We need a small robot arm with a gripper hand for university labs that work on grasping. Seven axes and three fingers, bolted to a table, so students can try out motions a plain six-axis arm can't do. I expect about five a year. It has to carry 1 kg in the hand at full stretch and reach at least 650 mm from the shoulder to the middle of the grasp. The elbow should fold at least 80 degrees from straight, toward any side, the wrist should swing 40 degrees each way, and the base should turn 130 degrees each way. Over those swings I want 40 degrees a second at every arm joint, and the hand back at the same point within 1 mm.

The labs reach into shelves and frames, so upper arm and forearm must each pass through a 100 mm round hole, cables aside. One person lifts it onto the table: 16 kg at most. The tables have four M8 threads on a 210 mm square, and the fixed base has to stay inside 300 x 300 mm before the plugs go in. Labs supply 24 V at 15 A (360 W) and talk over CAN. There's a stop button, and it must work without software. When it's hit, nothing may sag and the gripper may not drop what it holds.

We're a small prototype machine shop. One technician puts each arm together, and at five a year no mould or die will ever pay off. Aim for 20,000 euros an arm in bought parts and shop time.

---

## What a level arm with 1 kg asks of each joint

I settle on 338 mm from shoulder to elbow, 267 to the wrist and 160 to the grasp: 765 mm in all. The worst static pose is the whole arm held level. With estimated masses of 1.8 kg for the yoke, 2.4 for the upper arm, 1.8 for the forearm and 1.2 for the hand, the moments are:

- Shoulder: payload 7.5, hand 7.8, forearm 8.3, upper arm 4.7 and yoke about 0.6, so 29 N m.
- Elbow: about 10 N m. The upper arm roll sees the same when the forearm sticks out sideways.
- Wrist: 2.3 N m.

The base axis is vertical and only accelerates the arm.

Backlash rules the choice of gearing. A planetary gearbox with 5 arc minutes of play moves the grasp by 0.00145 x 765 = 1.1 mm, which spends the whole allowance at one joint. The six axes from base to wrist therefore get bought strain wave reducers of 100 to 1, with their own output bearings.

## Getting two motors per link through a 100 mm hole

Each link needs a roll and a bend. The upper arm's motors need brakes, which makes them 57 mm square and 82 long. Two side by side, driving a bevel differential, are 114 mm wide. One laid across the elbow takes 82 + 10 + 17 = 109 mm with its reducer. Neither passes the hole.

So both motors lie back to back on the link's centre line, and the bend must come from a shaft that also lies on it. The elbow's reducer turns a crank with a bore slanted 48 degrees to the link. A cross has its stem in that bore and is hinged in a block, and the block swings between two cheeks. As the crank turns, the block pitches back and forth, up to 48 degrees each way; I use 47. The wrist has the same joint, smaller.

The stack sets the upper arm's length: 107 mm to the roll reducer's seat, then 10 + 82 + 3 + 82 + 10 for the motors, then 44 to the elbow. Over its spine plates the upper arm fits an 87 mm circle.

## Turning 47 degrees each way into a right angle

A swing of 47 degrees about straight would miss the 80 asked. A 45 degree wedge between elbow block and forearm centres the swing on a half-bent elbow, which then runs from -2 to 92 degrees. The upper arm roll, 150 degrees each way, points the fold anywhere but into a gap of 60 degrees.

The crank gives least torque at mid-swing: 16 / tan 48 = 14 N m from the elbow's reducer, against 10. The wrist is rated at 4.5 N m, against 2.3. Near the ends the crank approaches dead centre, so it holds easily but slows down. At 3000 rpm the straight elbow still makes 43 degrees a second, and the very end of travel about 24. The drive's current limit must follow the pose, or the toggle would overload the joint.

At its peak the crank pushes the cross sideways with an estimated 1.7 kN. Two flanged bushes take that, and shims picked at assembly remove the float. Pins and trunnions are ground to suit their measured bores.

## Base and shoulder: hollow reducers behind a belt

Eleven leads must cross the turning base. A slip ring of that size is dear, and an outside loop would sweep the table. A hollow reducer takes a tube of 17 mm bore, which the leads fill to 46%. Below it they lie in slack coils, which take up the 150 degrees each way.

Sealed hollow units drag. At about 0.3 N m on the input, the shoulder's 0.32 N m motor would have almost nothing left. A 3 to 1 belt gives (0.96 - 0.3) x 100 = 66 N m, about 60 after losses. The reducer is rated at 40, against 29. The belt leaves 60 degrees a second, of which I use 45, and it lets the shoulder motor lie under its axis, inside dome and base cover.

The yoke is driven at one ear and runs on a bearing at the other. Two 5 mm dowels on a 28 mm circle carry the 60 N m peak: 2.1 kN each, or 109 MPa in shear.

## A hand that keeps its grip without power

Fingers with free-running gears would open when the stop button is hit. Each finger therefore has a worm drive of 26 to 1. At an estimated 44% efficiency it cannot be driven backward, and it makes 0.09 x 26 x 0.44 = 1 N m, with a peak of 1.6. That is about 16 N at a fingertip 100 mm out. A crossed rod inside each finger curls the tip, which saves three motors. A tolerance ring in each wheel slips at 2 to 2.6 N m, so a knocked finger does not break its teeth.

The whole hand rolls on a crossed roller bearing. A 0.8 N m gear motor drives it through 3 to 1 gears, and a small slip ring carries two supplies and the bus.

## Materials and making at five a year

- Most structure is 6061 aluminium, milled or turned. The joint blocks, wedge and knuckles are 7075.
- The yoke is 3 mm steel sheet, laser cut and bent. Milled in aluminium it would start as a 4.9 kg block, most of which ends as chips.
- Base cover, lid and dome are printed in PA12, since no mould pays. Cover and dome have 3 mm walls, and the cover's screw holes are opened to 3.6 mm for shrinkage.
- Cranks, crosses, pins, worms and the roll gears are 42CrMo4. The worm wheels are an aluminium bronze, CuAl10Ni5Fe4. It scuffs on soft steel, so the worms are nitrided and their flanks polished.
- The upper arm's two spine plates are 3.5 mm thick at the waist and 37 wide. At the roll joint's 22 N m they bend edgewise at 22,000 / 1,597 = 14 MPa.

Only two servo motor sizes serve the six axes from base to wrist, three of each.

## Leads, supply and the stop

Plugs at the links let each motor be changed alone. The leads run behind the arm, enter the dome under a hood below the yoke's sweep, and go down the tube to the base plate, where the six bought drives lie.

The stop is planned to work by relay contacts alone. Two power relays in series cut the motor supply. Two pilot relays in series cut the brake supply and shut the drives' power stages. The logic supply stays on, so positions are kept.

## Building and servicing it

The technician fills the base plate first, then sets the deck with the base drive on its posts, then the turntable and the shoulder drive. Cover, dome and yoke follow. Each link is built as two motor ends, which the spine plates join. The cross goes into the crank, the next link is lowered over it, and pin and trunnions slide in by hand.

For service the rear lid opens on fuse and plugs, the base plate comes off from below with the drives, and the arm lifts off with its yoke.

## Check against the brief

- Seven axes, three fingers: met.
- 1 kg at full stretch: met by the joint ratings. The hold itself, in curled fingers against the palm, is to be tested. A pinch with bare tips is good for about half: 2 x 0.3 x 16 N is barely 1 kg of friction, so half leaves a factor of two.
- Reach 650 mm: met, 765.
- Elbow 80 degrees toward any side: missed in part. It folds 92 degrees, but the roll points that over only 300 degrees round the arm. The roll's range must be set to 180 degrees each way, and every lead that crosses that joint needs a longer loop for it, to be tried for snags over the full turn. Wrist 40 each way: met, 47. Base 130 each way: met, 150.
- 40 degrees a second: met over the swings asked, with the straight elbow slowest at 43. Elbow and wrist fall below it in their last two degrees or so.
- Return within 1 mm: to be tested. Elbow and wrist together should lose about 0.5 mm. The twist of the one-sided yoke must be measured.
- 100 mm hole: met by the bare links above the foot flange, 87 mm at the upper arm, cables aside. The flange itself is 102 mm and the yoke under it 146, so the first 87 mm from the shoulder stay outside, and I ask the buyer whether the rest reaches deep enough; if not, the upper arm has to be made longer. The hand is 111 mm over its finger roots, so the hand needs a wider opening. The links can only follow the hand, which measures about 130 mm over its closed fingers, so I ask the buyer whether the labs' frames let that through; if not, the hand has to be made narrower. The hanging leads are this layout's price.
- 16 kg: estimated at 13 to 14.5, to be weighed.
- Base in 300 x 300 mm: met, 240 x 268 over the sockets.
- M8 threads on a 210 mm square: met, four 9 mm holes at that spacing.
- 24 V, 15 A: shown only for all axes at their rating, about 13 A. Several axes at peak torque draw more, so that total has to be worked out and the drives' limits set to keep it under 15 A. CAN: met, with CANopen drives and a bus socket in the lid.
- Stop without software: planned as a relay circuit, not shown yet. The power board is drawn without its relays. They must be laid out on it, and the stop tested, before release.
- Grip kept at a stop: by the worms, to be tested.
- Nothing sags at a stop: missed in part. Shoulder, upper arm roll and elbow have brakes. The forearm's 40 mm motors are too short for them and the hand roll has none, so a loaded hand may sink or turn slowly. Both forearm motors and the hand roll's motor must be bought longer, with spring brakes that close when the stop cuts their supply, and forearm and hand must be lengthened to house them. The joint moments, the elbow's above all, and the 15 A then have to be worked out again.
- 20,000 euros: not costed. Bought parts and shop time must be priced before I release the arm. Printed covers, the sheet yoke and shared motors serve it.
- Weak spot: the worm wheels' flanks see an estimated 480 MPa in a full grip. That is high for phosphor bronze, hence the stronger CuAl10Ni5Fe4, and the wheels still need a wear test.

The model that follows still has no brakes in forearm and hand and no relays on its power board, and its upper arm roll still ends at 150 degrees. I won't release the arm until all three are put right, the tests and sums named above are done and the buyer has answered about the frames.

design.py (build123d, millimetres) builds the pieces and their assembly, and ends with product, the parts list, where each made piece names the folder of its shop programs. Its other words: bodies: what moves as one, the first standing still; joins: how the copies of a body hold; joints: a tree, each at 0 in the pose drawn; loops: pins that close a linkage; couples: gears, screws, belts and cables; cables: drawn only; order: each copy with the way it comes from, and how far; show: about six seconds of the product at work; stands: false if it is held, hung or bolted down; mounted: what a wall, door or bench holds; yearly: how many are made in a year; spec: the ratings, loads, sizes and flows of such a product; drives: what moves each axis; tools: tool points with their payload; tolerances: datums, sizes and fits that matter, by piece. Part 1 of 5:

FILE: design.py
"""Seven-axis tabletop research arm with slanted-crank elbow and wrist, and a three-finger gripper."""

import functools
import math
from typing import NamedTuple

from build123d import *


# ---------------------------------------------------------------- axes and pose
SHOULDER_Z, UPPER_ARM, FOREARM, ELBOW_OFFSET = 256, 338, 267, 18
SLANT = 48  # of both cranks' pins to their link's axis
WEDGE_ANGLE = 45  # the forearm's lean on the elbow block
CLEVIS_CLOCKING = -15  # the elbow's axis to the spine plates
SHOULDER_POSE, ROLL_POSE, ELBOW_POSE, WRIST_POSE = 4.7, 28, 30, 36
FINGER_POSES = (9, 7, 7)

# ---------------------------------------------------------------- base
PLATE, PLATE_T, PLATE_R, BENCH_HOLES, PAD_D, PAD_H = 240, 8, 14, 210, 27, 2
PLATE_TOP = PAD_H + PLATE_T
COVER, COVER_R, COVER_TOP, COVER_BLEND, COVER_DRAFT, WALL = 198, 32, 166, 30, 2, 3
LIP, LIP_T, LIP_SCREW_SPREAD = 11, 3, 48
NECK_R, NECK_TOP = 74, 173  # dust lap under the dome's collar
HUMP_X, HUMP_W, HUMP_TOP = -122, 136, 114
LID_W, LID_LOW, LID_HIGH, LID_T, LID_RISE = 136, 14, 106, 4, 12
SOCKET_Z, SOCKET_PITCH = 72, 28
GX20, GX16 = (20, 24, 13, 13.5, 17, 23), (16, 19, 11.5, 12, 13.2, 18)  # panel sockets: thread, flange, front, back, bore, nut
DECK, DECK_T, DECK_TOP, POST_D, POST_CIRCLE = 100, 10, 84, 16, 116
BASE_BELT_WAY = 135  # the base motor stands in this corner
TURNTABLE_T, TUBE_D, TUBE_BORE = 10, 18, 17
TUBE_PLAY, TUBE_CORD, TUBE_GROOVE = 0.2, 1.5, (20.5, 1.1, 3.1)  # in its bush; the O-ring's cord; its groove's diameter and ends
TUBE_LEAD_IN, TUBE_LEAD_ANGLE = 0.3, 15  # the cone that enters the O-ring, deeper than its squeeze of 0.25 (ISO 3601-2)
BASE_STOP, BASE_STOP_R, BASE_STOP_PIN = 153, 47.5, 8  # the angle at which pin meets pin
GUARD_R, GUARD_T, GUARD_LEGS_R, COMB_GAP, COMB_T = 42, 2.5, 46, 5, 6
DRIVE_L, DRIVE_W, DRIVE_H, DRIVE_HOLES, DRIVE_PORT_Z = 44, 26, 16, 37, 10
DRIVE_PLACES = [(-34, -72, 180), (34, -72, 180), (74, -32, -90), (74, 32, -90), (34, 72, 0), (-34, 72, 0)]  # x, y and turn
POWER_BOARD, POWER_BOARD_X, POWER_STANDOFF, BOARD_T = (46, 104), -92, 12, 1.6
POWER_PORTS = (-17, 5, 18, 26)  # on the power board: x of the sockets' plugs, of the drives' plugs, and x and y of the gripper's and the resistor's
RESISTOR, RESISTOR_LUGS, RESISTOR_LUG_Z = (27, 14, 14.5), 49, 7  # its body, its length over the lugs, and their height
LEAD_D, POWER_D, SIGNAL_D, SUPPLY_D = 5, 4, 3, 7  # the motors' own leads

# ---------------------------------------------------------------- shoulder
DOME_R, DOME_Z, DOME_FLAT, DOME_STEP, DOME_SEAM_X, SEAM = 75.5, 251, 68, 207, 39, 0.6
BACK_W, BACK_TOP, BACK_BLEND = 110, 258, 7  # the dome's squared back
COLLAR_R, COLLAR_LOW, COLLAR_HIGH = 82, 167.5, 184
OUTLET_WAY, OUTLET_R, OUTLET_W, OUTLET_TOP, HOOD_R = 143, 85, 48, 195, 106  # the leads leave the dome under a hood, below the yoke's sweep
GROMMET_Z, GROMMET_YS, GROMMET_HOLE, GROMMET_BORE = 182, (-10, 10), 14, 11
EYE_X, EYE_Z, EYE_BORE, EYE_W = -99, 177, 13, 8  # holds down the leads that cross behind the dome
SEAT_Y, UPRIGHT_T, UPRIGHT_R, UPRIGHT_TOP, UPRIGHT_FOOT, FOOT_H, WINDOW_W = -2, 16, 48, 58, 61, 10, 60
IDLER_Y, IDLER_T, IDLER_R = -56, 10, 21
IDLER_FLOAT = 0.6  # each way, of the idler hub in its bearing: it takes up the yoke's bent width
SHOULDER_STOP, SHOULDER_STOP_R, SHOULDER_STOP_PIN, SECTOR_R, SECTOR_HALF, SECTOR_T = 91, 54.5, 12, 58, 40, 4
HUB_D, HUB_END, HUB_BORE, HUB_CIRCLE, CAP_PILOT = 38, 64, 16, 28, 12
YOKE_SPAN, YOKE_W, YOKE_TOP, YOKE_T, YOKE_BEND, EAR_R, EAR_STRAIGHT = 146, 107, 82, 3, 12, 33.5, 62
CAP_D, CAP_T = 48, 6.5
MOTOR_PLATE_T = 6

# ---------------------------------------------------------------- upper arm, from the shoulder's axis
FOOT_D, FOOT_T, FOOT_BOSS, FOOT_TOP, FOOT_CIRCLE = 102, 5, 85, 91.6, 93
ROLL_SEAT, ROLL_RING_T, SPACER_T = 107, 5.5, 4
LOWER_MOUNT_T, UPPER_MOUNT_T, FLANGE_D, ELBOW_SEAT = 6, 10, 80, 294
LUG_IN, LUG_OUT = 29, 34
SPINE_W, SPINE_L, SPINE_MID, SPINE_END, SPINE_T, SPINE_WAIST = 37, 179, 197.5, 19, 5, 3.5
SPINE_SCREW_Z, SPINE_DOWEL_Z, SPINE_DOWEL_X, SPINE_PITCH = 76, 84, 11.5, 9.4
CLEVIS_T, CHEEK_R, CHEEK_ROOT, CHEEK_IN, ELBOW_BEARING_OUT = 9, 21.5, 3.2, 26, 36
WEDGE_W, WEDGE_FACE, WEDGE_BACK, WEDGE_GRIP = 40, 28.5, 13, 11

# ---------------------------------------------------------------- forearm, from the elbow's axis
SQUARE, SQUARE_CHAMFER, CORNER_HOLES, FORE_PLATE_T = 52, 3, 43, 10
FORE_SPINE_W, FORE_SPINE_T = 29, 4
WRIST_CHEEK_R, WRIST_CHEEK_IN, WRIST_SHOULDER = 17, 20, 11
TRUNNION_PILOT = 8

# ---------------------------------------------------------------- gripper, from the wrist's axis
HAND_D, HAND_BACK, HAND_FLANGE_T, SHELL_START, SHELL_END, SHELL_WALL, SHELL_FRONT = 86, 18, 3, 33, 77, 2.5, 4
HAND_BEARING_Z, HAND_BORE, HAND_CIRCLE, CAP_RING_D, CAP_CIRCLE = 23, 10, 19.5, 56, 48
HAND_FLOOR, MOTOR_GAP = 30, 1.5  # the ring's inner face, and the room behind the finger motors
SLIP_RING, SLIP_RING_Z, SLIP_ROTOR = (12.5, 13.5), 21, (5, 7.5, 3.2)  # the capsule's diameter and length; its rotor's, and its width across flats
SPIGOT_END, SHELL_SCREW_Z = 39, 36.5
STOP_R, STOP_WAY, STOP_SWING, STOP_GROOVE = 37, 90, 158, (5.5, 2.5)  # the roll is homed on a screw head that runs in this groove
ROLL_MODULE, ROLL_TEETH, PINION_TEETH, ROLL_GEAR_Z, ROLL_GEAR_W = 0.7, 57, 19, HAND_FLOOR + 0.5, 4
BRIDGE_TOP, BRIDGE_T, HAND_STANDOFF, HAND_BOARD_D = 42, 2.5, 18, 78
PALM_Z, PALM_T, PALM_BAR, PALM_W, PALM_EDGE, TOWER_W = 102.5, 5.5, 63, 20, 0.8, 24
FLAT_LEAD_WAY, FLAT_LEAD_ANGLE, FLAT_LEAD_Z, GROMMET_SLOT = 5.5, 35, 51, (7.5, 3)  # for the roll motor's lead, 4.5 wide
ROOT_Z, ROOTS = 93, ((180, 26), (270, 43.5), (90, 43.5))  # each finger's direction and distance from the axis
LINK_L, LINK_W, LINK_ROOT_R, LINK_END_R, SLOT_W, ROOT_SLOT, END_SLOT = 56, 18, 11, 9.7, 8, 12.5, 14.5
TIP_L, TIP_R, TIP_BASE, TIP_BASE_SLANT, TIP_SEAM, TIP_EDGE = 54, 9, 10.1, 25, 17, 1
BRACKET_R, BRACKET_T, BRACKET_BACK, SIDE_PLAY = 12, 3, 13.6, 0.2
KNUCKLE_BACK, KNUCKLE_STEP, KNUCKLE_WALL = 21.5, 18.5, 1.7
WORM_MODULE, WHEEL_TEETH, WORM_D, WHEEL_D, WHEEL_Z = 0.7, 26, 6.8, 19.8, (-2.7, 1.9)
CLUTCH_D, CLUTCH_GROOVE, CLUTCH_W, CLUTCH_STRIP, CLUTCH_WAVES, CLUTCH_SQUEEZE = 13, 11.5, 4, 0.2, 16, 0.1  # the tolerance ring in each worm wheel
FINGER_PIN, HUB_PIN_R, HUB_PIN_GRIP = 2.5, 3.5, 2.8  # the rod's pin in the tip and the dowels of the wheel's hub; their radius, and their length in the link
STUD_D, STUD_PAD, ROD_EYES = 3, 0.3, (2.5, 2.2)  # the rod's stud on the knuckle, the pad under it, and the radii of the rod's eyes
ROD_L, ROD_T, ROD_POCKET, ROD_ANCHOR, ROD_ON_TIP = 55.1, 1.5, 6, (4.2, -41), (6, 24)  # the pins as radius and angle


# ---------------------------------------------------------------- bought drive units
class Servo(NamedTuple):
    frame: float
    length: float
    holes: float
    screw: float
    pilot: float
    flange: float
    corner: float
    outlets: tuple
    boot: float


class HollowReducer(NamedTuple):
    flange_d: float
    flange_t: float
    circle: float
    body: float
    depth: float
    out_z: float
    length: float
    bore: float
    shaft: float
    out_d: float
    out_circle: float
    out_count: int
    out_screw: float
    in_d: float
    in_circle: float

    @property
    def in_z(self):
        return self.out_z + 1 - self.length


class Reducer(NamedTuple):
    flange_t: float
    body: float
    body_end: float
    out_z: float
    out_d: float
    out_circle: float
    out_screw: float
    out_pilot: float
    pilot: float


LARGE = Servo(57, 82, 47.14, 4, 38.1, 6, 3.5, (34, 68), 6)  # NEMA 23
SMALL = Servo(40, 66, 32.53, 3, 30, 5, 3.2, (26, 52), 10)  # 46 mm bolt circle
SHAFT_D, SHAFT_L, SHAFT_FLAT, MOTOR_TO_REDUCER = 8, 21, 3.5, 10
BASE_UNIT = HollowReducer(84, 7, 74, 64, 28.5, 20, 56.5, 19, 24, 54, 40, 12, 3, 32, 25.5)  # size 17
SHOULDER_UNIT = HollowReducer(95, 8, 84, 74, 25.5, 19, 51.5, 21, 26, 62, 46, 8, 4, 34, 27.5)  # size 20
FLAT, FLAT_D, FLAT_CIRCLE = Reducer(9, 60, 15, 17, 46, 32, 4, 20, 50), 76, 68  # flat size 17
MINI = Reducer(8, 47, 31, 32.5, 34, 22, 3, 12, 38)  # size 14 with a square flange
FINGER_UNIT = (16, 19, 2)  # lengths of a finger drive's four-stage spur gearhead, coreless motor and magnetic encoder
FINGER_MOTOR, ROLL_MOTOR = (17, sum(FINGER_UNIT), 12, 3, 10), (20, 52, 15, 4, 11)  # diameter, length, screws apart, shaft and its length
BELT_PITCH, BELT_W, BELT_DIP, SMALL_TEETH, LARGE_TEETH, PULLEY_W = 5, 9, 0.57, 16, 48, 11  # HTD 5M
BASE_BELT, SHOULDER_BELT = 69, 65  # teeth
TRUNNION_BEARING, IDLER_BEARING, HAND_BEARING, TUBE_BEARING = (12, 21, 5, 23, 1.1), (20, 32, 7), (30, 41, 5), (25, 32, 4)  # F6801, 6804, RAU3005, 6705
TWIN_BEARING, TWIN_GAP = TRUNNION_BEARING[:3], 0.2  # a 6801 behind the F6801 in each of the elbow's cheeks, set off so that it takes no end load
PRESS, PIN_PRESS, RING_PRESS, JOURNAL_PRESS = 0.03, 0.02, 0.012, 0.008  # interference of bushes, pins, outer rings (N7) and inner rings (k5)
PIN_SLIP = 0.02  # play of a dowel in the second piece, where the two are reamed apart
SLIP, GLUE_GAP, LEAD_IN = 0.01, 0.06, 0.3  # play of what is pushed in by hand (g5) and of what is bonded; chamfer of fitted holes
SLEEVE_PLAY = 0.04  # the bore of a fitted bush or needle cup, over its size
MATCHED, END_PLAY = 0.005, 0.02  # play of a journal that is ground to suit its measured bore; of a block between its trunnions' heads
CROSS_SHIM, TRUNNION_SHIM = 0.5, (TRUNNION_PILOT, 11, 0.3)  # each is picked from a set in steps of 0.01 and drawn at its middle size


class Swivel(NamedTuple):
    """A slanted-crank joint, about the point where its axes meet."""
    unit: Reducer
    drop: float  # the reducer's output lies this far below
    disc_r: float
    disc_t: float
    boss_r: float
    boss_from: float  # along the slanted pin
    boss_end: float  # from the link's axis
    sleeve: tuple  # the stem's bearing: bore, outside, length
    head: tuple  # of the cross: width, below and above the pin, and the neck's diameter under it
    bearing: tuple  # the pin's bearings: bore, outside, width, flange and its thickness
    thrust: tuple  # the flanged bushes beside the cross, likewise
    block: tuple  # half length, half width, below, above
    steps: tuple  # of the hollow in the block: half length, half width, roof
    pin_screw: float  # holds the pin in
    trunnion: tuple  # its screw, and the length of its pilot
    zero: tuple  # the mastering hole through the far cheek: diameter, radius, angle


# The crank pushes the cross along its pin, with 1.7 kN at the elbow's peak and 0.8 kN at the wrist's.
# The bushes' flanges take that at under 25 MPa and centre the cross; the ball bearings carry only radial load.
# The gap between the pressed-in flanges is measured, and a shim on each side of the cross is picked for 0 to 0.01 of preload: the cross has no float.
# Stems, pins and trunnions are ground to suit their bearings, which leaves 0.5 mm of lost motion at the tool, elbow and wrist together.
ELBOW = Swivel(FLAT, UPPER_ARM - ELBOW_SEAT - FLAT.out_z, 21.5, 3.5, 8, 15.5, 24, (8, 12, 10), (13, 7, 6, 11.6), (8, 19, 6, 22, 1.5), (8, 10, 5.5, 15, 1),
               (20, 25, 12.5, 12.5), ((9.2, 12, 9.7), (9.2, 20.5, -3.4), (11.5, 30, -6.6), (13.5, 30, -10.6)), 4, (5, 3.5), (3, 16, 0))
WRIST = Swivel(MINI, 20.5, 15.5, 2.7, 5.4, 12, 17.8, (6, 8, 6), (10, 5.5, 5, 8.6), (6, 13, 5, 15, 1.1), (6, 8, 4, 12, 1),
               (15, 19.5, 9, HAND_BACK), ((6.7, 9.5, 7.6), (6.7, 15.5, -3), (8.7, 25, -5.2)), 3, (4, 2), (2, 14.3, 45))

# ---------------------------------------------------------------- holes and sections
X, Y, Z = Vector(1, 0, 0), Vector(0, 1, 0), Vector(0, 0, 1)
PITCH = {2: 0.4, 2.5: 0.45, 3: 0.5, 4: 0.7, 5: 0.8, 6: 1, 8: 1.25}
CLEARANCE = {2: 2.4, 2.5: 2.9, 3: 3.4, 4: 4.5, 5: 5.5, 6: 6.6, 8: 8.4}
CAP_HEAD = {2: 3.8, 2.5: 4.5, 3: 5.5, 4: 7, 5: 8.5, 6: 10}
WASHERS = {3: (3.2, 7, 0.5), 4: (4.3, 9, 0.8)}  # ISO 7089: bore, outside, thickness
STAND = (Align.CENTER, Align.CENTER, Align.MIN)
CUT = Mode.SUBTRACT


class Holes(NamedTuple):
    """Like holes that open toward out. kind: drill, tap, ream, bore (a bearing's or pilot's seat) or recess."""
    kind: str
    d: float
    out: Vector
    at: list
    depth: float
    blind: bool = False
    sink: float = 0  # countersink or lead-in, across
    head: tuple = (0, 0)  # counterbore, across and deep
    rise: float = 0  # metal that stands above the mouth


def sin(degrees):
    return math.sin(math.radians(degrees))


def cos(degrees):
    return math.cos(math.radians(degrees))


def tan(degrees):
    return math.tan(math.radians(degrees))


def polar(radius, angle):
    return radius * cos(angle), radius * sin(angle)


def circle_of(d, angles, z=0):
    return [(*polar(d / 2, a), z) for a in angles]


def around(count, start=0):
    return [start + 360 * k / count for k in range(count)]


def corners(x, y, z=0):
    return [(i * x, j * y, z) for i in (-1, 1) for j in (-1, 1)]


def tapped(d, out, at, depth, blind=False):
    return Holes("tap", d, out, at, depth, blind)


def clear(d, out, at, depth, sunk=0, rise=0):
    return Holes("drill", CLEARANCE[d], out, at, depth, head=(CAP_HEAD[d] + 0.5, sunk) if sunk else (0, 0), rise=rise)


def countersunk(d, out, at, depth, across=None):
    return Holes("drill", CLEARANCE[d], out, at, depth, sink=across or 2.24 * d)


def seat(d, out, at, depth, blind=False, lead=0.4):
    return Holes("bore", d, out, [at], depth, blind, sink=d + 2 * lead if lead else 0)


def reamed(d, out, at, depth, blind=False):
    return Holes("ream", d, out, at, depth, blind, sink=round(d, 1) + 2 * LEAD_IN)


def pilot_depth(holes):
    """How deep the drill's full diameter goes."""
    return holes.depth + {"tap": 1.6 * PITCH.get(holes.d, 0), "ream": 0.6}.get(holes.kind, 0) * holes.blind


def pilot_d(holes):
    return holes.d - {"tap": PITCH.get(holes.d, 0), "ream": 0.2}.get(holes.kind, 0)


def section(points):
    """A half section in the XZ plane from (radius, z) corners; a third number chamfers that corner."""
    path = []
    for before, (r, z, *edge), after in zip([points[-1], *points], points, [*points[1:], points[0]]):
        here = Vector(r, 0, z)
        path += [here + (Vector(p[0], 0, p[1]) - here).normalized() * edge[0] for p in (before, after)] if edge else [here]
    return Face(Wire.make_polygon(path))


def drill(*patterns):
    """Cuts hole patterns from the part that is being built."""
    for holes in patterns:
        r, (head, sunk), top = holes.d / 2, holes.head, holes.rise
        mouth = [(head / 2, top), (head / 2, -sunk), (r, -sunk)] if head else [(r, top)]
        if holes.sink:
            mouth = [(holes.sink / 2, 0), (r, r - holes.sink / 2)]
        end = [(r, -holes.depth), (0, -holes.depth)]
        if holes.blind and holes.kind in ("tap", "ream", "drill"):
            core, deep = pilot_d(holes) / 2, pilot_depth(holes)
            end = [*dict.fromkeys([(r, -holes.depth), (core, -holes.depth), (core, -deep)]), (0, -deep - core / tan(59))]
        cutter = Solid.revolve(section([(0, top), *mouth, *end]), 360, Axis.Z)
        with Locations(*[Plane(origin=p, z_dir=holes.out).location for p in holes.at]):
            add(cutter, mode=CUT)


def heads(frame, *patterns):
    """Where the screws of hole patterns bear."""
    return [frame * Plane(origin=Vector(p) - h.out * h.head[1], z_dir=h.out).location for h in patterns for p in h.at]


def moved(frame, points):
    return [tuple((frame * Pos(*p)).position) for p in points]


def at_z(points, z):
    return [(x, y, z) for x, y, *_ in points]


def turned(profile, *patterns):
    with BuildPart() as part:
        revolve(section(profile), Axis.Z)
        drill(*patterns)
    return part.part


def tube(bore, d, low, high, edge=0.3):
    return [(bore / 2, low, edge), (d / 2, low, edge), (d / 2, high, edge), (bore / 2, high, edge)]


def gear_outline(module, teeth, backlash, shift=0, rim=None):
    """Involute teeth of 20 degrees, the first one on +X; shift moves the cutter outward, in a blank of radius rim."""
    pitch = module * teeth / 2
    base, root, tip = pitch * cos(20), pitch - 1.25 * module + shift, rim or pitch + module
    unrolled = lambda r: math.degrees(math.sqrt((r / base) ** 2 - 1) - math.acos(base / r))
    half = lambda r: 90 / teeth + math.degrees((shift * tan(20) - backlash / 2) / pitch) + unrolled(pitch) - unrolled(max(r, base))
    start = root if rim else max(base, root)
    edges = []
    for a in around(teeth):
        for side in (-1, 1):
            edges.append(Edge.make_three_point_arc(*[polar(r, a + side * half(r)) for r in (start, (2 * start + tip) / 3, tip)]))
            if root < start:
                edges.append(Edge.make_line(*[polar(r, a + side * half(r)) for r in (root, base)]))
        edges.append(Edge.make_three_point_arc(*[polar(tip, a + k * half(tip)) for k in (-1, 0, 1)]))
        edges.append(Edge.make_three_point_arc(*[polar(root, a + 180 / teeth + k * (180 / teeth - half(root))) for k in (-1, 0, 1)]))
    outline = Face(Wire(edges))
    return outline if outline.normal_at().Z > 0 else -outline


def rounded_rectangle(length, width, radius):
    with BuildSketch() as outline:
        RectangleRounded(length, width, radius)
    return outline.sketch


def chamfered_square(side, corner):
    with BuildSketch() as outline:
        Rectangle(side, side)
        chamfer(outline.vertices(), corner)
    return outline.sketch


def d_shape(d, flat):
    with BuildSketch() as outline:
        Circle(d / 2)
        with Locations((flat, 0)):
            Rectangle(d, d, align=(Align.MIN, Align.CENTER), mode=CUT)
    return outline.sketch


# ---------------------------------------------------------------- belt stages
def pitch_radius(teeth):
    return teeth * BELT_PITCH / (2 * math.pi)


def belt_centres(teeth):
    extra, runs = pitch_radius(LARGE_TEETH) - pitch_radius(SMALL_TEETH), (teeth - (LARGE_TEETH + SMALL_TEETH) / 2) * BELT_PITCH
    return round((runs + math.sqrt(runs ** 2 - 8 * extra ** 2)) / 4, 1)


def on_belt(teeth, s, h):
    """The point s along the belt and h outside its pitch line; the large pulley is at the origin, the small one on +X."""
    large, small, centres = pitch_radius(LARGE_TEETH), pitch_radius(SMALL_TEETH), belt_centres(teeth)
    lean = math.degrees(math.asin((large - small) / centres))
    run, wrap = centres * cos(lean), small * math.radians(180 - 2 * lean)
    for length, centre, radius, angle, straight in ((run, 0, large, 90 - lean, True), (wrap, centres, small, 90 - lean, False),
                                                    (run, centres, small, lean - 90, True), (math.inf, 0, large, lean - 90, False)):
        if s < length:
            x, y = polar(radius + h, angle if straight else angle - math.degrees(s / radius))
            return centre + x + straight * s * sin(angle), y - straight * s * cos(angle)
        s -= length


def pulley_turns(teeth):
    """The angles at which the large and the small pulley have a groove under a tooth of the belt."""
    large = on_belt(teeth, (teeth - 3) * BELT_PITCH, 0)
    small = on_belt(teeth, math.ceil(belt_centres(teeth) / BELT_PITCH + 1) * BELT_PITCH, 0)
    return math.degrees(math.atan2(large[1], large[0])), math.degrees(math.atan2(small[1], small[0] - belt_centres(teeth)))


def make_belt(teeth):
    tooth = [(-1.55, 0), (-1.35, 1.1), (-0.7, 1.85), (0.7, 1.85), (1.35, 1.1), (1.55, 0)]
    large, small = (pitch_radius(n) + 1.1 for n in (LARGE_TEETH, SMALL_TEETH))
    with BuildPart() as belt:
        with BuildSketch():
            add(tangent_outline(large, small, belt_centres(teeth)))
            Polygon(*[on_belt(teeth, (k * BELT_PITCH + u) % (teeth * BELT_PITCH), 0.02 - BELT_DIP - h) for k in range(teeth) for u, h in tooth][::-1], align=None, mode=CUT)
        extrude(amount=BELT_W / 2, both=True)
    return belt.part


def tangent_outline(first, second, apart):
    """Two circles on the X axis and their common tangents."""
    angle = math.degrees(math.acos((first - second) / apart))
    (x1, y1), (x2, y2) = polar(first, angle), polar(second, angle)
    with BuildSketch() as outline:
        with BuildLine():
            ThreePointArc((x1, y1), (-first, 0), (x1, -y1))
            Line((x1, -y1), (apart + x2, -y2))
            ThreePointArc((apart + x2, -y2), (apart + second, 0), (apart + x2, y2))
            Line((apart + x2, y2), (x1, y1))
        make_face()
    return outline.sketch


GROOVE_W, GROOVE_DEPTH = 3.2, 2.2  # HTD 5M


def pulley_outline(teeth):
    rim = pitch_radius(teeth) - BELT_DIP
    with BuildSketch() as outline:
        Circle(rim)
        with PolarLocations(rim - GROOVE_DEPTH + GROOVE_W, teeth):
            SlotOverall(2 * GROOVE_W, GROOVE_W, mode=CUT)
    return outline.sketch


PULLEY_HUB, PULLEY_RECESS, PULLEY_SUNK = 7, 2, 3.5


def make_motor_pulley():
    with BuildPart() as pulley:
        Cylinder(8, PULLEY_HUB, align=STAND)
        with Locations((0, 0, PULLEY_HUB), (0, 0, PULLEY_HUB + PULLEY_W + 1)):
            Cylinder(14.5, 1, align=STAND)
        extrude(Pos(0, 0, PULLEY_HUB + 1) * pulley_outline(SMALL_TEETH), PULLEY_W)
        Hole(SHAFT_D / 2)
        drill(tapped(4, X, [(8, 0, PULLEY_HUB / 2)], 6))
    return pulley.part


def reducer_pulley_holes(unit):
    return clear(3, -Z, circle_of(unit.in_circle, around(6), -PULLEY_W), PULLEY_W, sunk=PULLEY_SUNK + TUBE_BEARING[2] * (unit is BASE_UNIT))


def pulley_relief(unit):
    """Joins the screws' counterbores, so that no thin wall stands between them and the bore."""
    return Holes("recess", unit.in_circle + 4, -Z, [(0, 0, reducer_pulley_holes(unit).head[1] - PULLEY_SUNK - PULLEY_W)], PULLEY_SUNK)


# Under its screws the base pulley holds the bearing that centres the cable tube's lower end.
TUBE_BEARING_SEAT = seat(TUBE_BEARING[1] - RING_PRESS, -Z, (0, 0, -PULLEY_W), TUBE_BEARING[2], True)


def reducer_pulley_profile(unit):
    rim = pitch_radius(LARGE_TEETH) - BELT_DIP
    return [(unit.bore / 2, -PULLEY_W), (rim, -PULLEY_W), (rim, 0), (20, 0), (20, PULLEY_RECESS),
            (unit.in_d / 2, PULLEY_RECESS, 0.3), (unit.in_d / 2, 0), (unit.bore / 2, 0)]


def reducer_pulley(unit, *seats):
    with BuildPart() as pulley:
        revolve(section(reducer_pulley_profile(unit)), Axis.Z)
        extrude(Pos(0, 0, -PULLEY_W) * pulley_outline(LARGE_TEETH), PULLEY_W + PULLEY_RECESS, mode=Mode.INTERSECT)
        drill(reducer_pulley_holes(unit), pulley_relief(unit), *seats)
    return pulley.part


def make_base_pulley():
    return reducer_pulley(BASE_UNIT, TUBE_BEARING_SEAT)


def make_shoulder_pulley():
    return reducer_pulley(SHOULDER_UNIT)


# ---------------------------------------------------------------- motors, reducers and bearings, as sold
def servo_holes(motor):
    return clear(motor.screw, -Z, corners(motor.holes / 2, motor.holes / 2, -motor.flange), motor.flange)


def rotor_profile(motor, play=0.0):
    """Shaft, magnets and encoder disc."""
    drum, disc, shaft = 0.27 * motor.frame + play, 0.3 * motor.frame + play, SHAFT_D / 2 + play / 5
    return [(0, 4 - motor.length - play), (disc, 4 - motor.length - play), (disc, 6 - motor.length + play), (shaft, 6 - motor.length + play),
            (shaft, -0.6 * motor.length - play), (drum, -0.6 * motor.length - play), (drum, -12 + play), (shaft, -12 + play), (shaft, SHAFT_L, 0.5), (0, SHAFT_L)]


@functools.cache
def make_servo_case(motor):
    half, relief = motor.frame / 2, motor.holes / 2 - CAP_HEAD[motor.screw] / 2 - 0.4
    with BuildPart() as case:
        with BuildSketch():
            add(chamfered_square(motor.frame, motor.corner))
        extrude(amount=-motor.length)
        with BuildSketch(Plane.XY.offset(-motor.flange)):  # corner flutes for the screws
            with PolarLocations(0, 4):
                with Locations((relief + half / 2, relief + half / 2)):
                    RectangleRounded(half, half, 3)
        extrude(amount=-motor.length, mode=CUT)
        for z in (-0.22 * motor.length, -0.68 * motor.length):  # seams of the end shields
            with BuildSketch(Plane.XY.offset(z)):
                Rectangle(2 * motor.frame, 2 * motor.frame)
                Rectangle(motor.frame - 1, motor.frame - 1, mode=CUT)
            extrude(amount=0.8, mode=CUT)
        Cylinder(motor.pilot / 2, 1.6, align=STAND)
        with BuildSketch(Plane.XZ):  # outlets of the power and encoder leads
            with Locations(*[(-half + 1, -z) for z in motor.outlets]):
                Trapezoid(21, motor.boot + 1, 65, rotation=90, align=(Align.CENTER, Align.MIN))
        extrude(amount=8, both=True)
        with Locations(*[Plane.YZ.shift_origin((0, y, -z)).offset(-half - motor.boot) for z in motor.outlets for y in (-5.5, 5.5)]):  # their screws
            Cylinder(1.8, 2.4)
        revolve(section(rotor_profile(motor, 0.4)), Axis.Z, mode=CUT)
        drill(servo_holes(motor))
    return case.part


SHAFT_THREAD = Holes("recess", 3, Z, [(0, 0, SHAFT_L)], 9)  # DIN 332 centre hole M3


@functools.cache
def make_servo_rotor(motor):
    with BuildPart() as rotor:
        revolve(section(rotor_profile(motor)), Axis.Z)
        with Locations((SHAFT_FLAT, 0, 4)):
            Box(2, SHAFT_D, SHAFT_L, align=(Align.MIN, Align.CENTER, Align.MIN), mode=CUT)
        drill(SHAFT_THREAD)
    return rotor.part


def hollow_flange_holes(unit):
    return clear(3, Z, circle_of(unit.circle, around(12), unit.flange_t), unit.flange_t)


def hollow_output_holes(unit):
    return Holes("recess", unit.out_screw, Z, circle_of(unit.out_circle, around(unit.out_count), unit.out_z), 7)


def hollow_input_holes(unit):
    return Holes("recess", 3, -Z, circle_of(unit.in_circle, around(6), unit.in_z), 5.5)


def make_hollow_housing(unit):
    body, inner, room = unit.body / 2, unit.shaft / 2 + 0.2, unit.out_d / 2 + 0.2
    return turned([(inner, -unit.depth), (body, -unit.depth, 0.8), (body, 0), (unit.flange_d / 2, 0), (unit.flange_d / 2, unit.flange_t), (body - 0.2, unit.flange_t),
                   (body - 0.2, unit.out_z - 3, 0.8), (room, unit.out_z - 3), (room, 2), (room - 4, 2), (room - 4, 8 - unit.depth), (inner, 8 - unit.depth)], hollow_flange_holes(unit))


def make_hollow_output(unit):
    """The output flange and the flexspline's cup."""
    inner, cup = unit.shaft / 2 + 0.2, unit.out_d / 2 - 4
    return turned([(inner, 2.3), (cup - 0.8, 2.3), (cup - 0.8, 9 - unit.depth), (cup, 9 - unit.depth), (cup, 2.3), (unit.out_d / 2, 2.3), (unit.out_d / 2, unit.out_z, 0.5), (inner, unit.out_z)],
                  hollow_output_holes(unit))


def make_hollow_input(unit):
    """The hollow shaft and its wave generator."""
    shaft, wave, neck = unit.shaft / 2, unit.out_d / 2 - 5, -unit.depth - 0.4
    return turned([(unit.bore / 2, unit.in_z), (unit.in_d / 2, unit.in_z, 0.3), (unit.in_d / 2, neck), (shaft, neck), (shaft, 9 - unit.depth), (wave, 9 - unit.depth), (wave, 16 - unit.depth),
                   (shaft, 16 - unit.depth), (shaft, unit.out_z + 1), (unit.bore / 2, unit.out_z + 1)], hollow_input_holes(unit))


CORNER_BOLTS = corners(CORNER_HOLES / 2, CORNER_HOLES / 2)


@functools.cache
def make_reducer_housing(unit):
    room = unit.out_d / 2 + 0.2
    with BuildPart() as housing:
        with BuildSketch():
            Circle(FLAT_D / 2) if unit is FLAT else add(chamfered_square(SQUARE, SQUARE_CHAMFER))
        extrude(amount=unit.flange_t)
        revolve(section([(0, -1.4), (unit.pilot / 2, -1.4, 0.3), (unit.pilot / 2, 0), (unit.body / 2, 0), (unit.body / 2, unit.body_end, 0.8), (0, unit.body_end)]), Axis.Z)
        Hole(room)
        if unit is FLAT:
            drill(clear(3, Z, circle_of(FLAT_CIRCLE, around(12), unit.flange_t), unit.flange_t))
        else:
            drill(clear(4, Z, at_z(CORNER_BOLTS, unit.flange_t), unit.flange_t))
            revolve(section(tube(unit.body - 0.8, unit.body + 1, unit.flange_t + 5, unit.flange_t + 5.7, 0.1)), Axis.Z, mode=CUT)  # seam of the bearing's ring
    return housing.part


def output_holes(unit):
    return Holes("recess", unit.out_screw, Z, circle_of(unit.out_circle, around(6), unit.out_z), 6)


@functools.cache
def make_reducer_output(unit):
    """The output flange and the flexspline's cup."""
    r, floor = unit.out_d / 2, unit.out_z - 7
    return turned([(0, unit.out_z - 3.5), (7, unit.out_z - 3.5), (7, floor), (r - 0.8, floor), (r - 0.8, 1), (r, 1), (r, unit.out_z, 0.4), (unit.out_pilot / 2, unit.out_z, 0.3), (unit.out_pilot / 2, unit.out_z - 2), (0, unit.out_z - 2)],
                  output_holes(unit))


SHAFT_END = SHAFT_L - MOTOR_TO_REDUCER
GENERATOR_SCREW = countersunk(3, Z, [(0, 0, SHAFT_END + 2)], 2)


@functools.cache
def make_wave_generator(unit):
    """Its D bore takes the torque, and a screw draws it against the shaft's end."""
    r, end = unit.out_d / 2 - 1, SHAFT_END + GENERATOR_SCREW.depth
    with BuildPart() as wave:
        revolve(section([(0, -4), (9, -4), (9, 1), (r, 1), (r, 7.5, 0.5), (6.5, 7.5), (6.5, end), (0, end)]), Axis.Z)
        extrude(d_shape(SHAFT_D + 2 * SLIP, SHAFT_FLAT + SLIP), SHAFT_END, both=True, mode=CUT)
        drill(GENERATOR_SCREW)
    return wave.part


def gear_motor_holes(motor):
    return Holes("recess", 2, Z, circle_of(motor[2], (90, 270)), 3)


@functools.cache
def make_gear_motor(motor):
    d, length, _, shaft, _ = motor
    return turned([(0, -length), (d / 2, -length, 0.8), (d / 2, -0.45 * length), (d / 2 - 0.3, -0.44 * length), (d / 2, -0.43 * length), (d / 2, 0), (shaft, 0), (shaft, 1),
                   (shaft / 2 + 0.04, 1), (shaft / 2 + 0.04, -6), (0, -6)], gear_motor_holes(motor))


@functools.cache
def make_gear_motor_shaft(motor):
    *_, d, length = motor
    with BuildPart() as shaft:
        revolve(section([(0, -5.9), (d / 2, -5.9), (d / 2, length, 0.3), (0, length)]), Axis.Z)
        with Locations((d / 2 - 0.5, 0, 2)):
            Box(1, d, length, align=(Align.MIN, Align.CENTER, Align.MIN), mode=CUT)
    return shaft.part


def race(size):
    return (0.68 * size[0] + 0.32 * size[1]) / 2


@functools.cache
def make_inner_ring(size):
    return turned(tube(size[0], 2 * race(size), 0, size[2], 0.2))


@functools.cache
def make_outer_ring(size):
    """With its shields; a flange lies at the top."""
    _, d, width, *flange = size
    inner, lip = race(size) + 0.1, d / 2 - 1.3
    rim = [(d / 2, width - flange[1]), (flange[0] / 2, width - flange[1]), (flange[0] / 2, width)] if flange else [(d / 2, width, 0.3)]
    return turned([(inner, 0.4), (lip, 0.4), (lip, 0), (d / 2, 0, 0.3), *rim, (lip, width), (lip, width - 0.4), (inner, width - 0.4)])


@functools.cache
def make_sleeve(bore, d, length, oversize=PRESS):
    """Bushes are sold oversize, for a reamed seat."""
    return turned(tube(bore + SLEEVE_PLAY, d + oversize, 0, length, 0.15))


@functools.cache
def make_shim(shaft, d, thickness):
    with BuildPart() as shim:
        Cylinder(d / 2, thickness, align=STAND)
        Hole(shaft / 2 + 0.05)
    return shim.part


@functools.cache
def make_flanged_bush(size):
    """Rolled from strip; its flange stands on z = 0, and its body goes down into the housing."""
    bore, d, length, flange, wall = size
    with BuildPart() as bush:
        with Locations((0, 0, wall - length)):
            Cylinder(d / 2, length, align=STAND)
        chamfer(bush.edges().filter_by(GeomType.CIRCLE).sort_by(Axis.Z)[0], 0.6, 0.6 * tan(20), reference=bush.faces().filter_by(GeomType.CYLINDER)[0])
        Cylinder(flange / 2, wall, align=STAND)
        Cylinder(bore / 2 + 0.02, 3 * length, mode=CUT)
        fillet(bush.edges().filter_by(GeomType.CIRCLE).group_by(Axis.Z)[-1].sort_by(SortBy.RADIUS)[0], 0.9 * wall)  # the bend
        with Locations((0, -flange / 2, 0)):
            Box(0.1 + 0.008 * d, flange, 3 * length, mode=CUT)  # the joint
    return bush.part


@functools.cache
def make_fastener(name):
    """A standard screw, nut, washer, pin or standoff, from its name."""
    kind, size = name.split()[-2:]
    d, length = (*map(float, size.lstrip("M").split("x")), 0)[:2]
    r = d / 2
    shank = [(0, -length), (r, -length, 0.1 * d)]
    if kind in ("ISO2338", "ISO8734", "DIN7979"):
        return turned([(0, 0), (r, 0, 0.1 * d), (r, length, 0.1 * d), (0, length)], *[tapped(3, Z, [(0, 0, length)], 6, True)] * (kind == "DIN7979"))
    if kind == "washer":
        return turned([(r + 0.15, 0), (length / 2, 0), (length / 2, 1), (r + 0.15, 1)])
    if kind == "ISO7089":
        return turned(tube(*WASHERS[d][:2], 0, WASHERS[d][2], 0.05))
    if kind in ("ISO10511", "standoff"):
        with BuildPart() as nut:
            with BuildSketch():
                RegularPolygon({2.5: 2.5, 3: 2.75, 4: 3.5}[d], 6, major_radius=False)
            extrude(amount=length or 0.8 * d)
            with Locations((0, 0, length - 5 if length else 0)):
                Cylinder(r, 5, align=STAND, mode=CUT)
            stud, collar = [(0, -6), (r, -6, 0.1 * d), (r, 0), (0, 0)], [(r, 0.8 * d), (0.82 * d, 0.8 * d), (0.82 * d, 1.25 * d, 0.5), (r, 1.25 * d)]
            revolve(section(stud if length else collar), Axis.Z)
        return nut.part
    head = {"ISO4762": [(r, 0), (CAP_HEAD.get(d, d) / 2, 0), (CAP_HEAD.get(d, d) / 2, d, 0.1 * d), (0, d)],
            "ISO10642": [(r, -0.62 * d), (1.12 * d, 0), (0, 0)],
            "DIN7991": [(r, -r), (d, 0), (0, 0)],
            "ISO7380": [(r, 0), (0.95 * d, 0), (0.95 * d, 0.1 * d), (0.8 * d, 0.33 * d), (0.45 * d, 0.55 * d), (0, 0.55 * d)],
            "ISO4026": [(r, 0), (0, 0)]}
    head["ISO7045"] = head["TAPPING"] = [(r, 0), (d, 0), (d, 0.35 * d), (0.6 * d, 0.8 * d), (0, 0.8 * d)]
    with BuildPart() as screw:
        revolve(section(shank + head[kind]), Axis.Z)
        with BuildSketch(Plane.XY.offset(head[kind][-1][1])):
            if kind in ("ISO7045", "TAPPING"):
                Rectangle(d, 0.25 * d)
                Rectangle(0.25 * d, d)
            else:
                RegularPolygon({"ISO4762": 0.4, "ISO4026": 0.24}.get(kind, 0.31) * d, 6, major_radius=False)
        extrude(amount=-0.4 * d, mode=CUT)
    return screw.part


# ---------------------------------------------------------------- base
LIP_MID = (COVER + LIP) / 2
LIP_CORNER = COVER / 2 - COVER_R + (COVER_R + LIP / 2) * cos(45)
LIP_SCREWS = corners(LIP_SCREW_SPREAD, LIP_MID) + corners(LIP_CORNER, LIP_CORNER) + [(LIP_MID, y, 0) for y in (-LIP_SCREW_SPREAD, LIP_SCREW_SPREAD)]
POSTS = circle_of(POST_CIRCLE, around(4))
DRIVES_AT = [Pos(x, y, PLATE_TOP) * Rot(0, 0, turn) for x, y, turn in DRIVE_PLACES]
DRIVE_EARS = clear(3, Z, [(x * DRIVE_HOLES / 2, 0, 3) for x in (-1, 1)], 3)
POWER_BOARD_HOLES = corners(POWER_BOARD[0] / 2 - 4, POWER_BOARD[1] / 2 - 4)
COMB_Y = -DRIVE_W / 2 - 4 - COMB_GAP - COMB_T / 2
COMB_SCREW = clear(3, Z, [(0, COMB_Y, DRIVE_PORT_Z + 4)], DRIVE_PORT_Z + 4)
RESISTOR_AT, RESISTOR_FEET = Pos(-55, -38, PLATE_TOP) * Rot(0, 0, 90), clear(3, Z, [(s * 9.15, s * 9.9, 2.5) for s in (-1, 1)], 2.5)
BENCH_BOLTS = corners(BENCH_HOLES / 2, BENCH_HOLES / 2)
POST_FEET = countersunk(6, -Z, at_z(POSTS, PAD_H), PLATE_T)
PLATE_HOLES = [Holes("drill", 9, Z, at_z(BENCH_BOLTS, PLATE_TOP), PLATE_TOP),  # for M8 bench bolts
               tapped(3, Z, at_z(LIP_SCREWS + [p for place in DRIVES_AT for p in moved(place, DRIVE_EARS.at)] + [p for place in DRIVES_AT[1:] for p in moved(place, COMB_SCREW.at)]
                                 + moved(Pos(POWER_BOARD_X, 0), POWER_BOARD_HOLES) + moved(RESISTOR_AT, RESISTOR_FEET.at), PLATE_TOP), PLATE_T), POST_FEET]


def make_base_plate():
    with BuildPart() as plate:
        with BuildSketch(Plane.XY.offset(PAD_H)):
            RectangleRounded(PLATE, PLATE, PLATE_R)
        extrude(amount=PLATE_T)
        with Locations(*BENCH_BOLTS):  # it stands on a pad at each bolt
            Cylinder(PAD_D / 2, PAD_H, align=STAND)
        drill(*PLATE_HOLES)
    return plate.part


def cover_body(inset):
    """The drafted box with its blended top, inset from the outside."""
    with BuildPart() as box:
        for z in (PLATE_TOP, COVER_TOP - inset):
            narrower = inset + (z - PLATE_TOP) * tan(COVER_DRAFT)
            with BuildSketch(Plane.XY.offset(z)):
                RectangleRounded(COVER - 2 * narrower, COVER - 2 * narrower, COVER_R - inset)
        loft(ruled=True)
        fillet(box.faces().sort_by(Axis.Z)[-1].edges(), COVER_BLEND - inset)
    return box.part


LID_MID = (LID_LOW + LID_HIGH) / 2
LID_SCREWS = [(HUMP_X, y, LID_MID + z) for y, z, _ in corners(LID_W / 2 - 8, (LID_HIGH - LID_LOW) / 2 - 7)]
LIP_HOLES = Holes("drill", 3.6, Z, at_z(LIP_SCREWS, PLATE_TOP + LIP_T), LIP_T)  # ISO 273 coarse for M3, as the printed cover shrinks


def make_base_cover():
    with BuildPart() as cover:
        add(cover_body(0))
        with BuildSketch(Plane.XY.offset(PLATE_TOP)):
            RectangleRounded(COVER + 2 * LIP, COVER + 2 * LIP, COVER_R + LIP)
        extrude(amount=LIP_T)
        lip = cover.faces().filter_by(Plane.XY).sort_by(Axis.Z)[1]
        fillet(lip.inner_wires()[0].edges(), 2.5)
        fillet(lip.outer_wire().edges(), 1)
        with BuildSketch(Plane.YZ.offset(HUMP_X)) as hump:
            with Locations((0, PLATE_TOP)):
                Rectangle(HUMP_W, HUMP_TOP - PLATE_TOP, align=(Align.CENTER, Align.MIN))
            fillet(hump.vertices().group_by(Axis.Y)[-1], 12)
        extrude(amount=40)
        fillet(cover.faces().sort_by(Axis.X)[0].edges().filter_by_position(Axis.Z, PLATE_TOP + 1, HUMP_TOP), 3)
        with Locations((0, 0, COVER_TOP - 10)):
            Cylinder(COLLAR_R - 1, 10.5, align=STAND)
            Cylinder(NECK_R, NECK_TOP - COVER_TOP + 10, align=STAND)
        add(cover_body(WALL), mode=CUT)
        with Locations((HUMP_X + WALL, 0, PLATE_TOP)):
            Box(40, HUMP_W - 2 * WALL - 2, HUMP_TOP - PLATE_TOP - WALL - 3, align=(Align.MIN, Align.CENTER, Align.MIN), mode=CUT)
        with Locations(*[Plane.YZ.shift_origin((0, y, z)).offset(x) for x, y, z in LID_SCREWS]):  # bosses
            Cylinder(4.5, 12, align=STAND)
        with BuildSketch(Plane.YZ.offset(HUMP_X)):  # window to the fuse and plugs
            with Locations((0, LID_MID)):
                RectangleRounded(LID_W - 32, LID_HIGH - LID_LOW - 20, 6)
        extrude(amount=WALL, mode=CUT)
        with Locations((0, 0, COVER_TOP)):
            Cylinder(NECK_R - WALL, 20, mode=CUT)
        drill(LIP_HOLES, Holes("recess", 2.3, -X, LID_SCREWS, 10.5))
    return cover.part


LID_HOLES = clear(3, -X, moved(Pos(-LID_T, 0, 0), LID_SCREWS), LID_T)
SOCKET_SIZES = (GX20, GX16, GX16)  # supply, bus and stop button
SOCKETS = [Holes("drill", size[0] + 0.4, -X, [(HUMP_X - LID_T - LID_RISE, y * SOCKET_PITCH, SOCKET_Z)], WALL) for y, size in enumerate(SOCKET_SIZES, -1)]


def make_connector_lid():
    with BuildPart() as lid:
        with BuildSketch(Plane.YZ.offset(HUMP_X)):
            with Locations((0, LID_MID)):
                RectangleRounded(LID_W, LID_HIGH - LID_LOW, 8)
        extrude(amount=-LID_T)
        with BuildSketch(Plane.YZ.offset(HUMP_X - LID_T)):  # raised panel, notched for the screws
            with Locations((0, SOCKET_Z - 2)):
                RectangleRounded(LID_W - 4, 2 * (LID_HIGH - SOCKET_Z), 10)
        extrude(amount=-LID_RISE)
        fillet(lid.faces().sort_by(Axis.X)[0].edges(), 4)
        with BuildSketch(Plane.YZ.offset(HUMP_X)):
            with Locations((0, SOCKET_Z - 4)):
                RectangleRounded(LID_W - 32, 54, 6)
        extrude(amount=WALL - LID_T - LID_RISE, mode=CUT)
        drill(LID_HOLES._replace(head=(10, 0.01), rise=LID_RISE), *SOCKETS)
    return lid.part


def make_socket(size):
    """Its flange lies behind the panel."""
    thread, flange, front, back, bore, _ = size
    return turned([(0, -back), (0.3 * thread, -back), (0.3 * thread, 5 - back), (thread / 2, 5 - back), (thread / 2, -2.5), (flange / 2, -2.5), (flange / 2, 0),
                   (thread / 2, 0), (thread / 2, front, 0.5), (bore / 2, front), (bore / 2, 1), (0, 1)])


def make_socket_nut(size):
    with BuildPart() as nut:
        with BuildSketch():
            RegularPolygon(size[5] / 2, 6, major_radius=False)
            Circle(size[0] / 2, mode=CUT)
        extrude(amount=2)
    return nut.part

def make_servo_drive():
    with BuildPart() as drive:
        Box(DRIVE_L, DRIVE_W, 3, align=STAND)
        Box(DRIVE_HOLES - 8, DRIVE_W, DRIVE_H, align=STAND)
        with Locations(*[(x, -DRIVE_W / 2, DRIVE_PORT_Z) for x in (-7, 7)]):  # keyed sockets for motor with brake, and for the encoder
            Box(11, 8, 7)
        with Locations((0, DRIVE_W / 2, DRIVE_PORT_Z)):  # supply and bus, looped through
            Box(DRIVE_HOLES - 10, 12, 8)
        drill(DRIVE_EARS)
    return drive.part


def make_lead_comb():
    """Stands before a drive, and grips both its leads by their jackets."""
    with BuildPart() as comb:
        with BuildSketch(Plane.XZ.offset(-COMB_Y)):
            Rectangle(DRIVE_W - 3, COMB_SCREW.depth, align=(Align.CENTER, Align.MIN))
            for x, d in ((7, POWER_D), (-7, SIGNAL_D)):
                with Locations((x, DRIVE_PORT_Z)):
                    Circle(d / 2 - 0.1, mode=CUT)
                    Rectangle(0.7 * d, 5, align=(Align.CENTER, Align.MIN), mode=CUT)
        extrude(amount=COMB_T / 2, both=True)
        drill(COMB_SCREW)
    return comb.part


def make_brake_resistor():
    with BuildPart() as resistor:
        Box(*RESISTOR, align=STAND)
        with Locations((0, 0, RESISTOR_LUG_Z)):  # a rigid terminal at each end, flattened to a solder lug
            Cylinder(1, RESISTOR_LUGS - 9, rotation=(0, 90, 0))
        with BuildSketch(Plane.XZ):
            with Locations(*[(s * (RESISTOR_LUGS / 2 - 3), RESISTOR_LUG_Z) for s in (-1, 1)]):
                SlotOverall(6, 4)
                Circle(1, mode=CUT)
        extrude(amount=0.4, both=True)
        with Locations(*at_z(RESISTOR_FEET.at, 0)):
            Box(8.7, 8.2, RESISTOR_FEET.depth, align=STAND)
        drill(RESISTOR_FEET)
    return resistor.part


def make_power_board():
    with BuildPart() as board:
        Box(*POWER_BOARD, BOARD_T, align=STAND)
        pegs = moved(Pos(POWER_PORTS[1], 0), corners(6.3, POWER_BOARD[1] / 2 - 6.35))  # of the Mini-Fit plugs
        drill(Holes("drill", 3.2, -Z, POWER_BOARD_HOLES, BOARD_T), Holes("drill", 3, -Z, pegs, BOARD_T))
    return board.part


POST_L = DECK_TOP - DECK_T - PLATE_TOP
POST_PROFILE = [(0, 0), (POST_D / 2, 0, 0.5), (POST_D / 2, POST_L, 0.5), (0, POST_L)]
POST_HOLES = [tapped(6, Z, [(0, 0, POST_L)], 14, True), tapped(6, -Z, [(0, 0, 0)], 14, True)]


def make_post():
    return turned(POST_PROFILE, *POST_HOLES)


# The deck and the base motor's plate lie with +X toward the motor, and z = 0 at the reducer's seat.
MOTOR_TAB, MOTOR_TAB_W, SLOT_TRAVEL = 66, 44, 4
TAB_SCREWS = [(MOTOR_TAB - 10, y, 0) for y in (-13, 13)]
POST_HEADS = countersunk(6, Z, circle_of(POST_CIRCLE, around(4, 45)), DECK_T)
STOP_PIN_WAY = 180 - BASE_STOP - 2 * math.degrees(math.asin(BASE_STOP_PIN / 2 / BASE_STOP_R))
DECK_STOPS = reamed(BASE_STOP_PIN - PIN_PRESS, Z, circle_of(2 * BASE_STOP_R, [270 - BASE_BELT_WAY + s * STOP_PIN_WAY for s in (-1, 1)]), DECK_T)
GUARD_SCREWS = clear(3, Z, circle_of(2 * GUARD_LEGS_R, (90, 180, 270)), DECK_T)
DECK_HOLES = [seat(BASE_UNIT.body, Z, (0, 0, 0), DECK_T), tapped(3, Z, at_z(hollow_flange_holes(BASE_UNIT).at, 0), DECK_T), POST_HEADS, DECK_STOPS, GUARD_SCREWS]


def make_deck():
    with BuildPart() as deck:
        with BuildSketch() as outline:
            Rectangle(DECK, DECK)
            Rectangle(MOTOR_TAB, MOTOR_TAB_W, align=(Align.MIN, Align.CENTER))
            fillet(outline.vertices(), 7)
            with Locations(*TAB_SCREWS):
                SlotCenterToCenter(SLOT_TRAVEL, CLEARANCE[4], mode=CUT)
        extrude(amount=-DECK_T)
        drill(*DECK_HOLES)
    return deck.part


GUARD_TOP = BASE_UNIT.in_z - PULLEY_W - 1.5


def make_pulley_guard():
    """Hangs under the base pulley, and leads the harness out of the cable tube over a round lip."""
    low, bell = GUARD_TOP - GUARD_T, TUBE_BORE / 2
    with BuildPart() as guard:
        with BuildSketch(Plane.XZ) as half:
            with Locations((bell, low)):
                Rectangle(GUARD_R - bell, GUARD_T, align=(Align.MIN, Align.MIN))
            fillet(half.vertices().group_by(Axis.X)[0].sort_by(Axis.Y)[0], GUARD_T - 0.3)
        revolve(axis=Axis.Z)
        with Locations(*at_z(GUARD_SCREWS.at, low)):
            Cylinder(4, -DECK_T - low, align=STAND)
            Cylinder(8, GUARD_T, align=STAND)
        drill(Holes("recess", 2.3, Z, at_z(GUARD_SCREWS.at, -DECK_T), 10.5))
    return guard.part


def belt_z(unit):
    return unit.in_z - PULLEY_W / 2


PULLEY_GAP = 1.5
MOTOR_TO_BELT = MOTOR_PLATE_T + PULLEY_GAP + PULLEY_HUB + 1 + PULLEY_W / 2
BASE_MOTOR_Z = belt_z(BASE_UNIT) + MOTOR_TO_BELT


def motor_face_holes(motor, x, z, depth):
    return [seat(motor.pilot, Z, (x, 0, z), depth), tapped(motor.screw, Z, moved(Pos(x, 0, z), at_z(servo_holes(motor).at, 0)), depth)]


BASE_MOTOR_PLATE_HOLES = [*motor_face_holes(SMALL, belt_centres(BASE_BELT), BASE_MOTOR_Z, MOTOR_PLATE_T),
                          tapped(4, Z, at_z(TAB_SCREWS, -DECK_T), MOTOR_PLATE_T - BASE_MOTOR_Z - DECK_T)]


def make_base_motor_plate():
    start, low = MOTOR_TAB - 20, BASE_MOTOR_Z - MOTOR_PLATE_T
    with BuildPart() as plate:
        with BuildSketch(Plane.XY.offset(low)):
            with Locations((start, 0)):
                RectangleRounded(belt_centres(BASE_BELT) + MOTOR_TAB_W / 2 - start, MOTOR_TAB_W, 4, align=(Align.MIN, Align.CENTER))
        extrude(amount=-DECK_T - low)
        with Locations((MOTOR_TAB, 0, BASE_MOTOR_Z)):
            Box(60, 60, 20, align=(Align.MIN, Align.CENTER, Align.MIN), mode=CUT)
        drill(*BASE_MOTOR_PLATE_HOLES)
    return plate.part


# ---------------------------------------------------------------- turret
TURNTABLE_LOW = DECK_TOP + BASE_UNIT.out_z - 2
TURNTABLE_TOP = TURNTABLE_LOW + TURNTABLE_T
UPRIGHT_MID, UPRIGHT_H = SEAT_Y - UPRIGHT_T / 2, SHOULDER_Z - TURNTABLE_TOP
FOOT_SCREW_X, FOOT_DOWEL_X, IDLER_SCREW_X, IDLER_DOWEL_X, IDLER_MID = UPRIGHT_FOOT - 6, 39, 15, 6, IDLER_Y + IDLER_T / 2
TUBE_SEAT = (3.5, TURNTABLE_T - 1.2)
TURNTABLE_SCREWS = clear(3, Z, at_z(hollow_output_holes(BASE_UNIT).at, TURNTABLE_T), TURNTABLE_T, sunk=3.5)
IDLER_SCREWS = clear(5, -Z, [(x * IDLER_SCREW_X, IDLER_MID, 0) for x in (-1, 1)], TURNTABLE_T, sunk=5.2)
UPRIGHT_DOWELS = reamed(4 - PIN_PRESS, Z, [(s * x, y, TURNTABLE_T) for x, y in ((FOOT_DOWEL_X, UPRIGHT_MID), (IDLER_DOWEL_X, IDLER_MID)) for s in (-1, 1)], TURNTABLE_T)  # they set both bearings on one axis
TURNTABLE_STOP = reamed(BASE_STOP_PIN - PIN_PRESS, Z, [(0, BASE_STOP_R, TURNTABLE_T)], TURNTABLE_T)
TURNTABLE_HOLES = [seat(BASE_UNIT.out_d, -Z, (0, 0, 0), 2, True), Holes("recess", BASE_UNIT.shaft + 2, -Z, [(0, 0, 2)], TUBE_SEAT[0] - 2),
                   seat(TUBE_D + GLUE_GAP, -Z, (0, 0, TUBE_SEAT[0]), TUBE_SEAT[1] - TUBE_SEAT[0], True, 0), seat(TUBE_BORE, Z, (0, 0, TURNTABLE_T), TURNTABLE_T - TUBE_SEAT[1], lead=0.8),
                   IDLER_SCREWS, TURNTABLE_SCREWS, UPRIGHT_DOWELS, TURNTABLE_STOP, tapped(5, Z, [(x * FOOT_SCREW_X, UPRIGHT_MID, TURNTABLE_T) for x in (-1, 1)], TURNTABLE_T)]
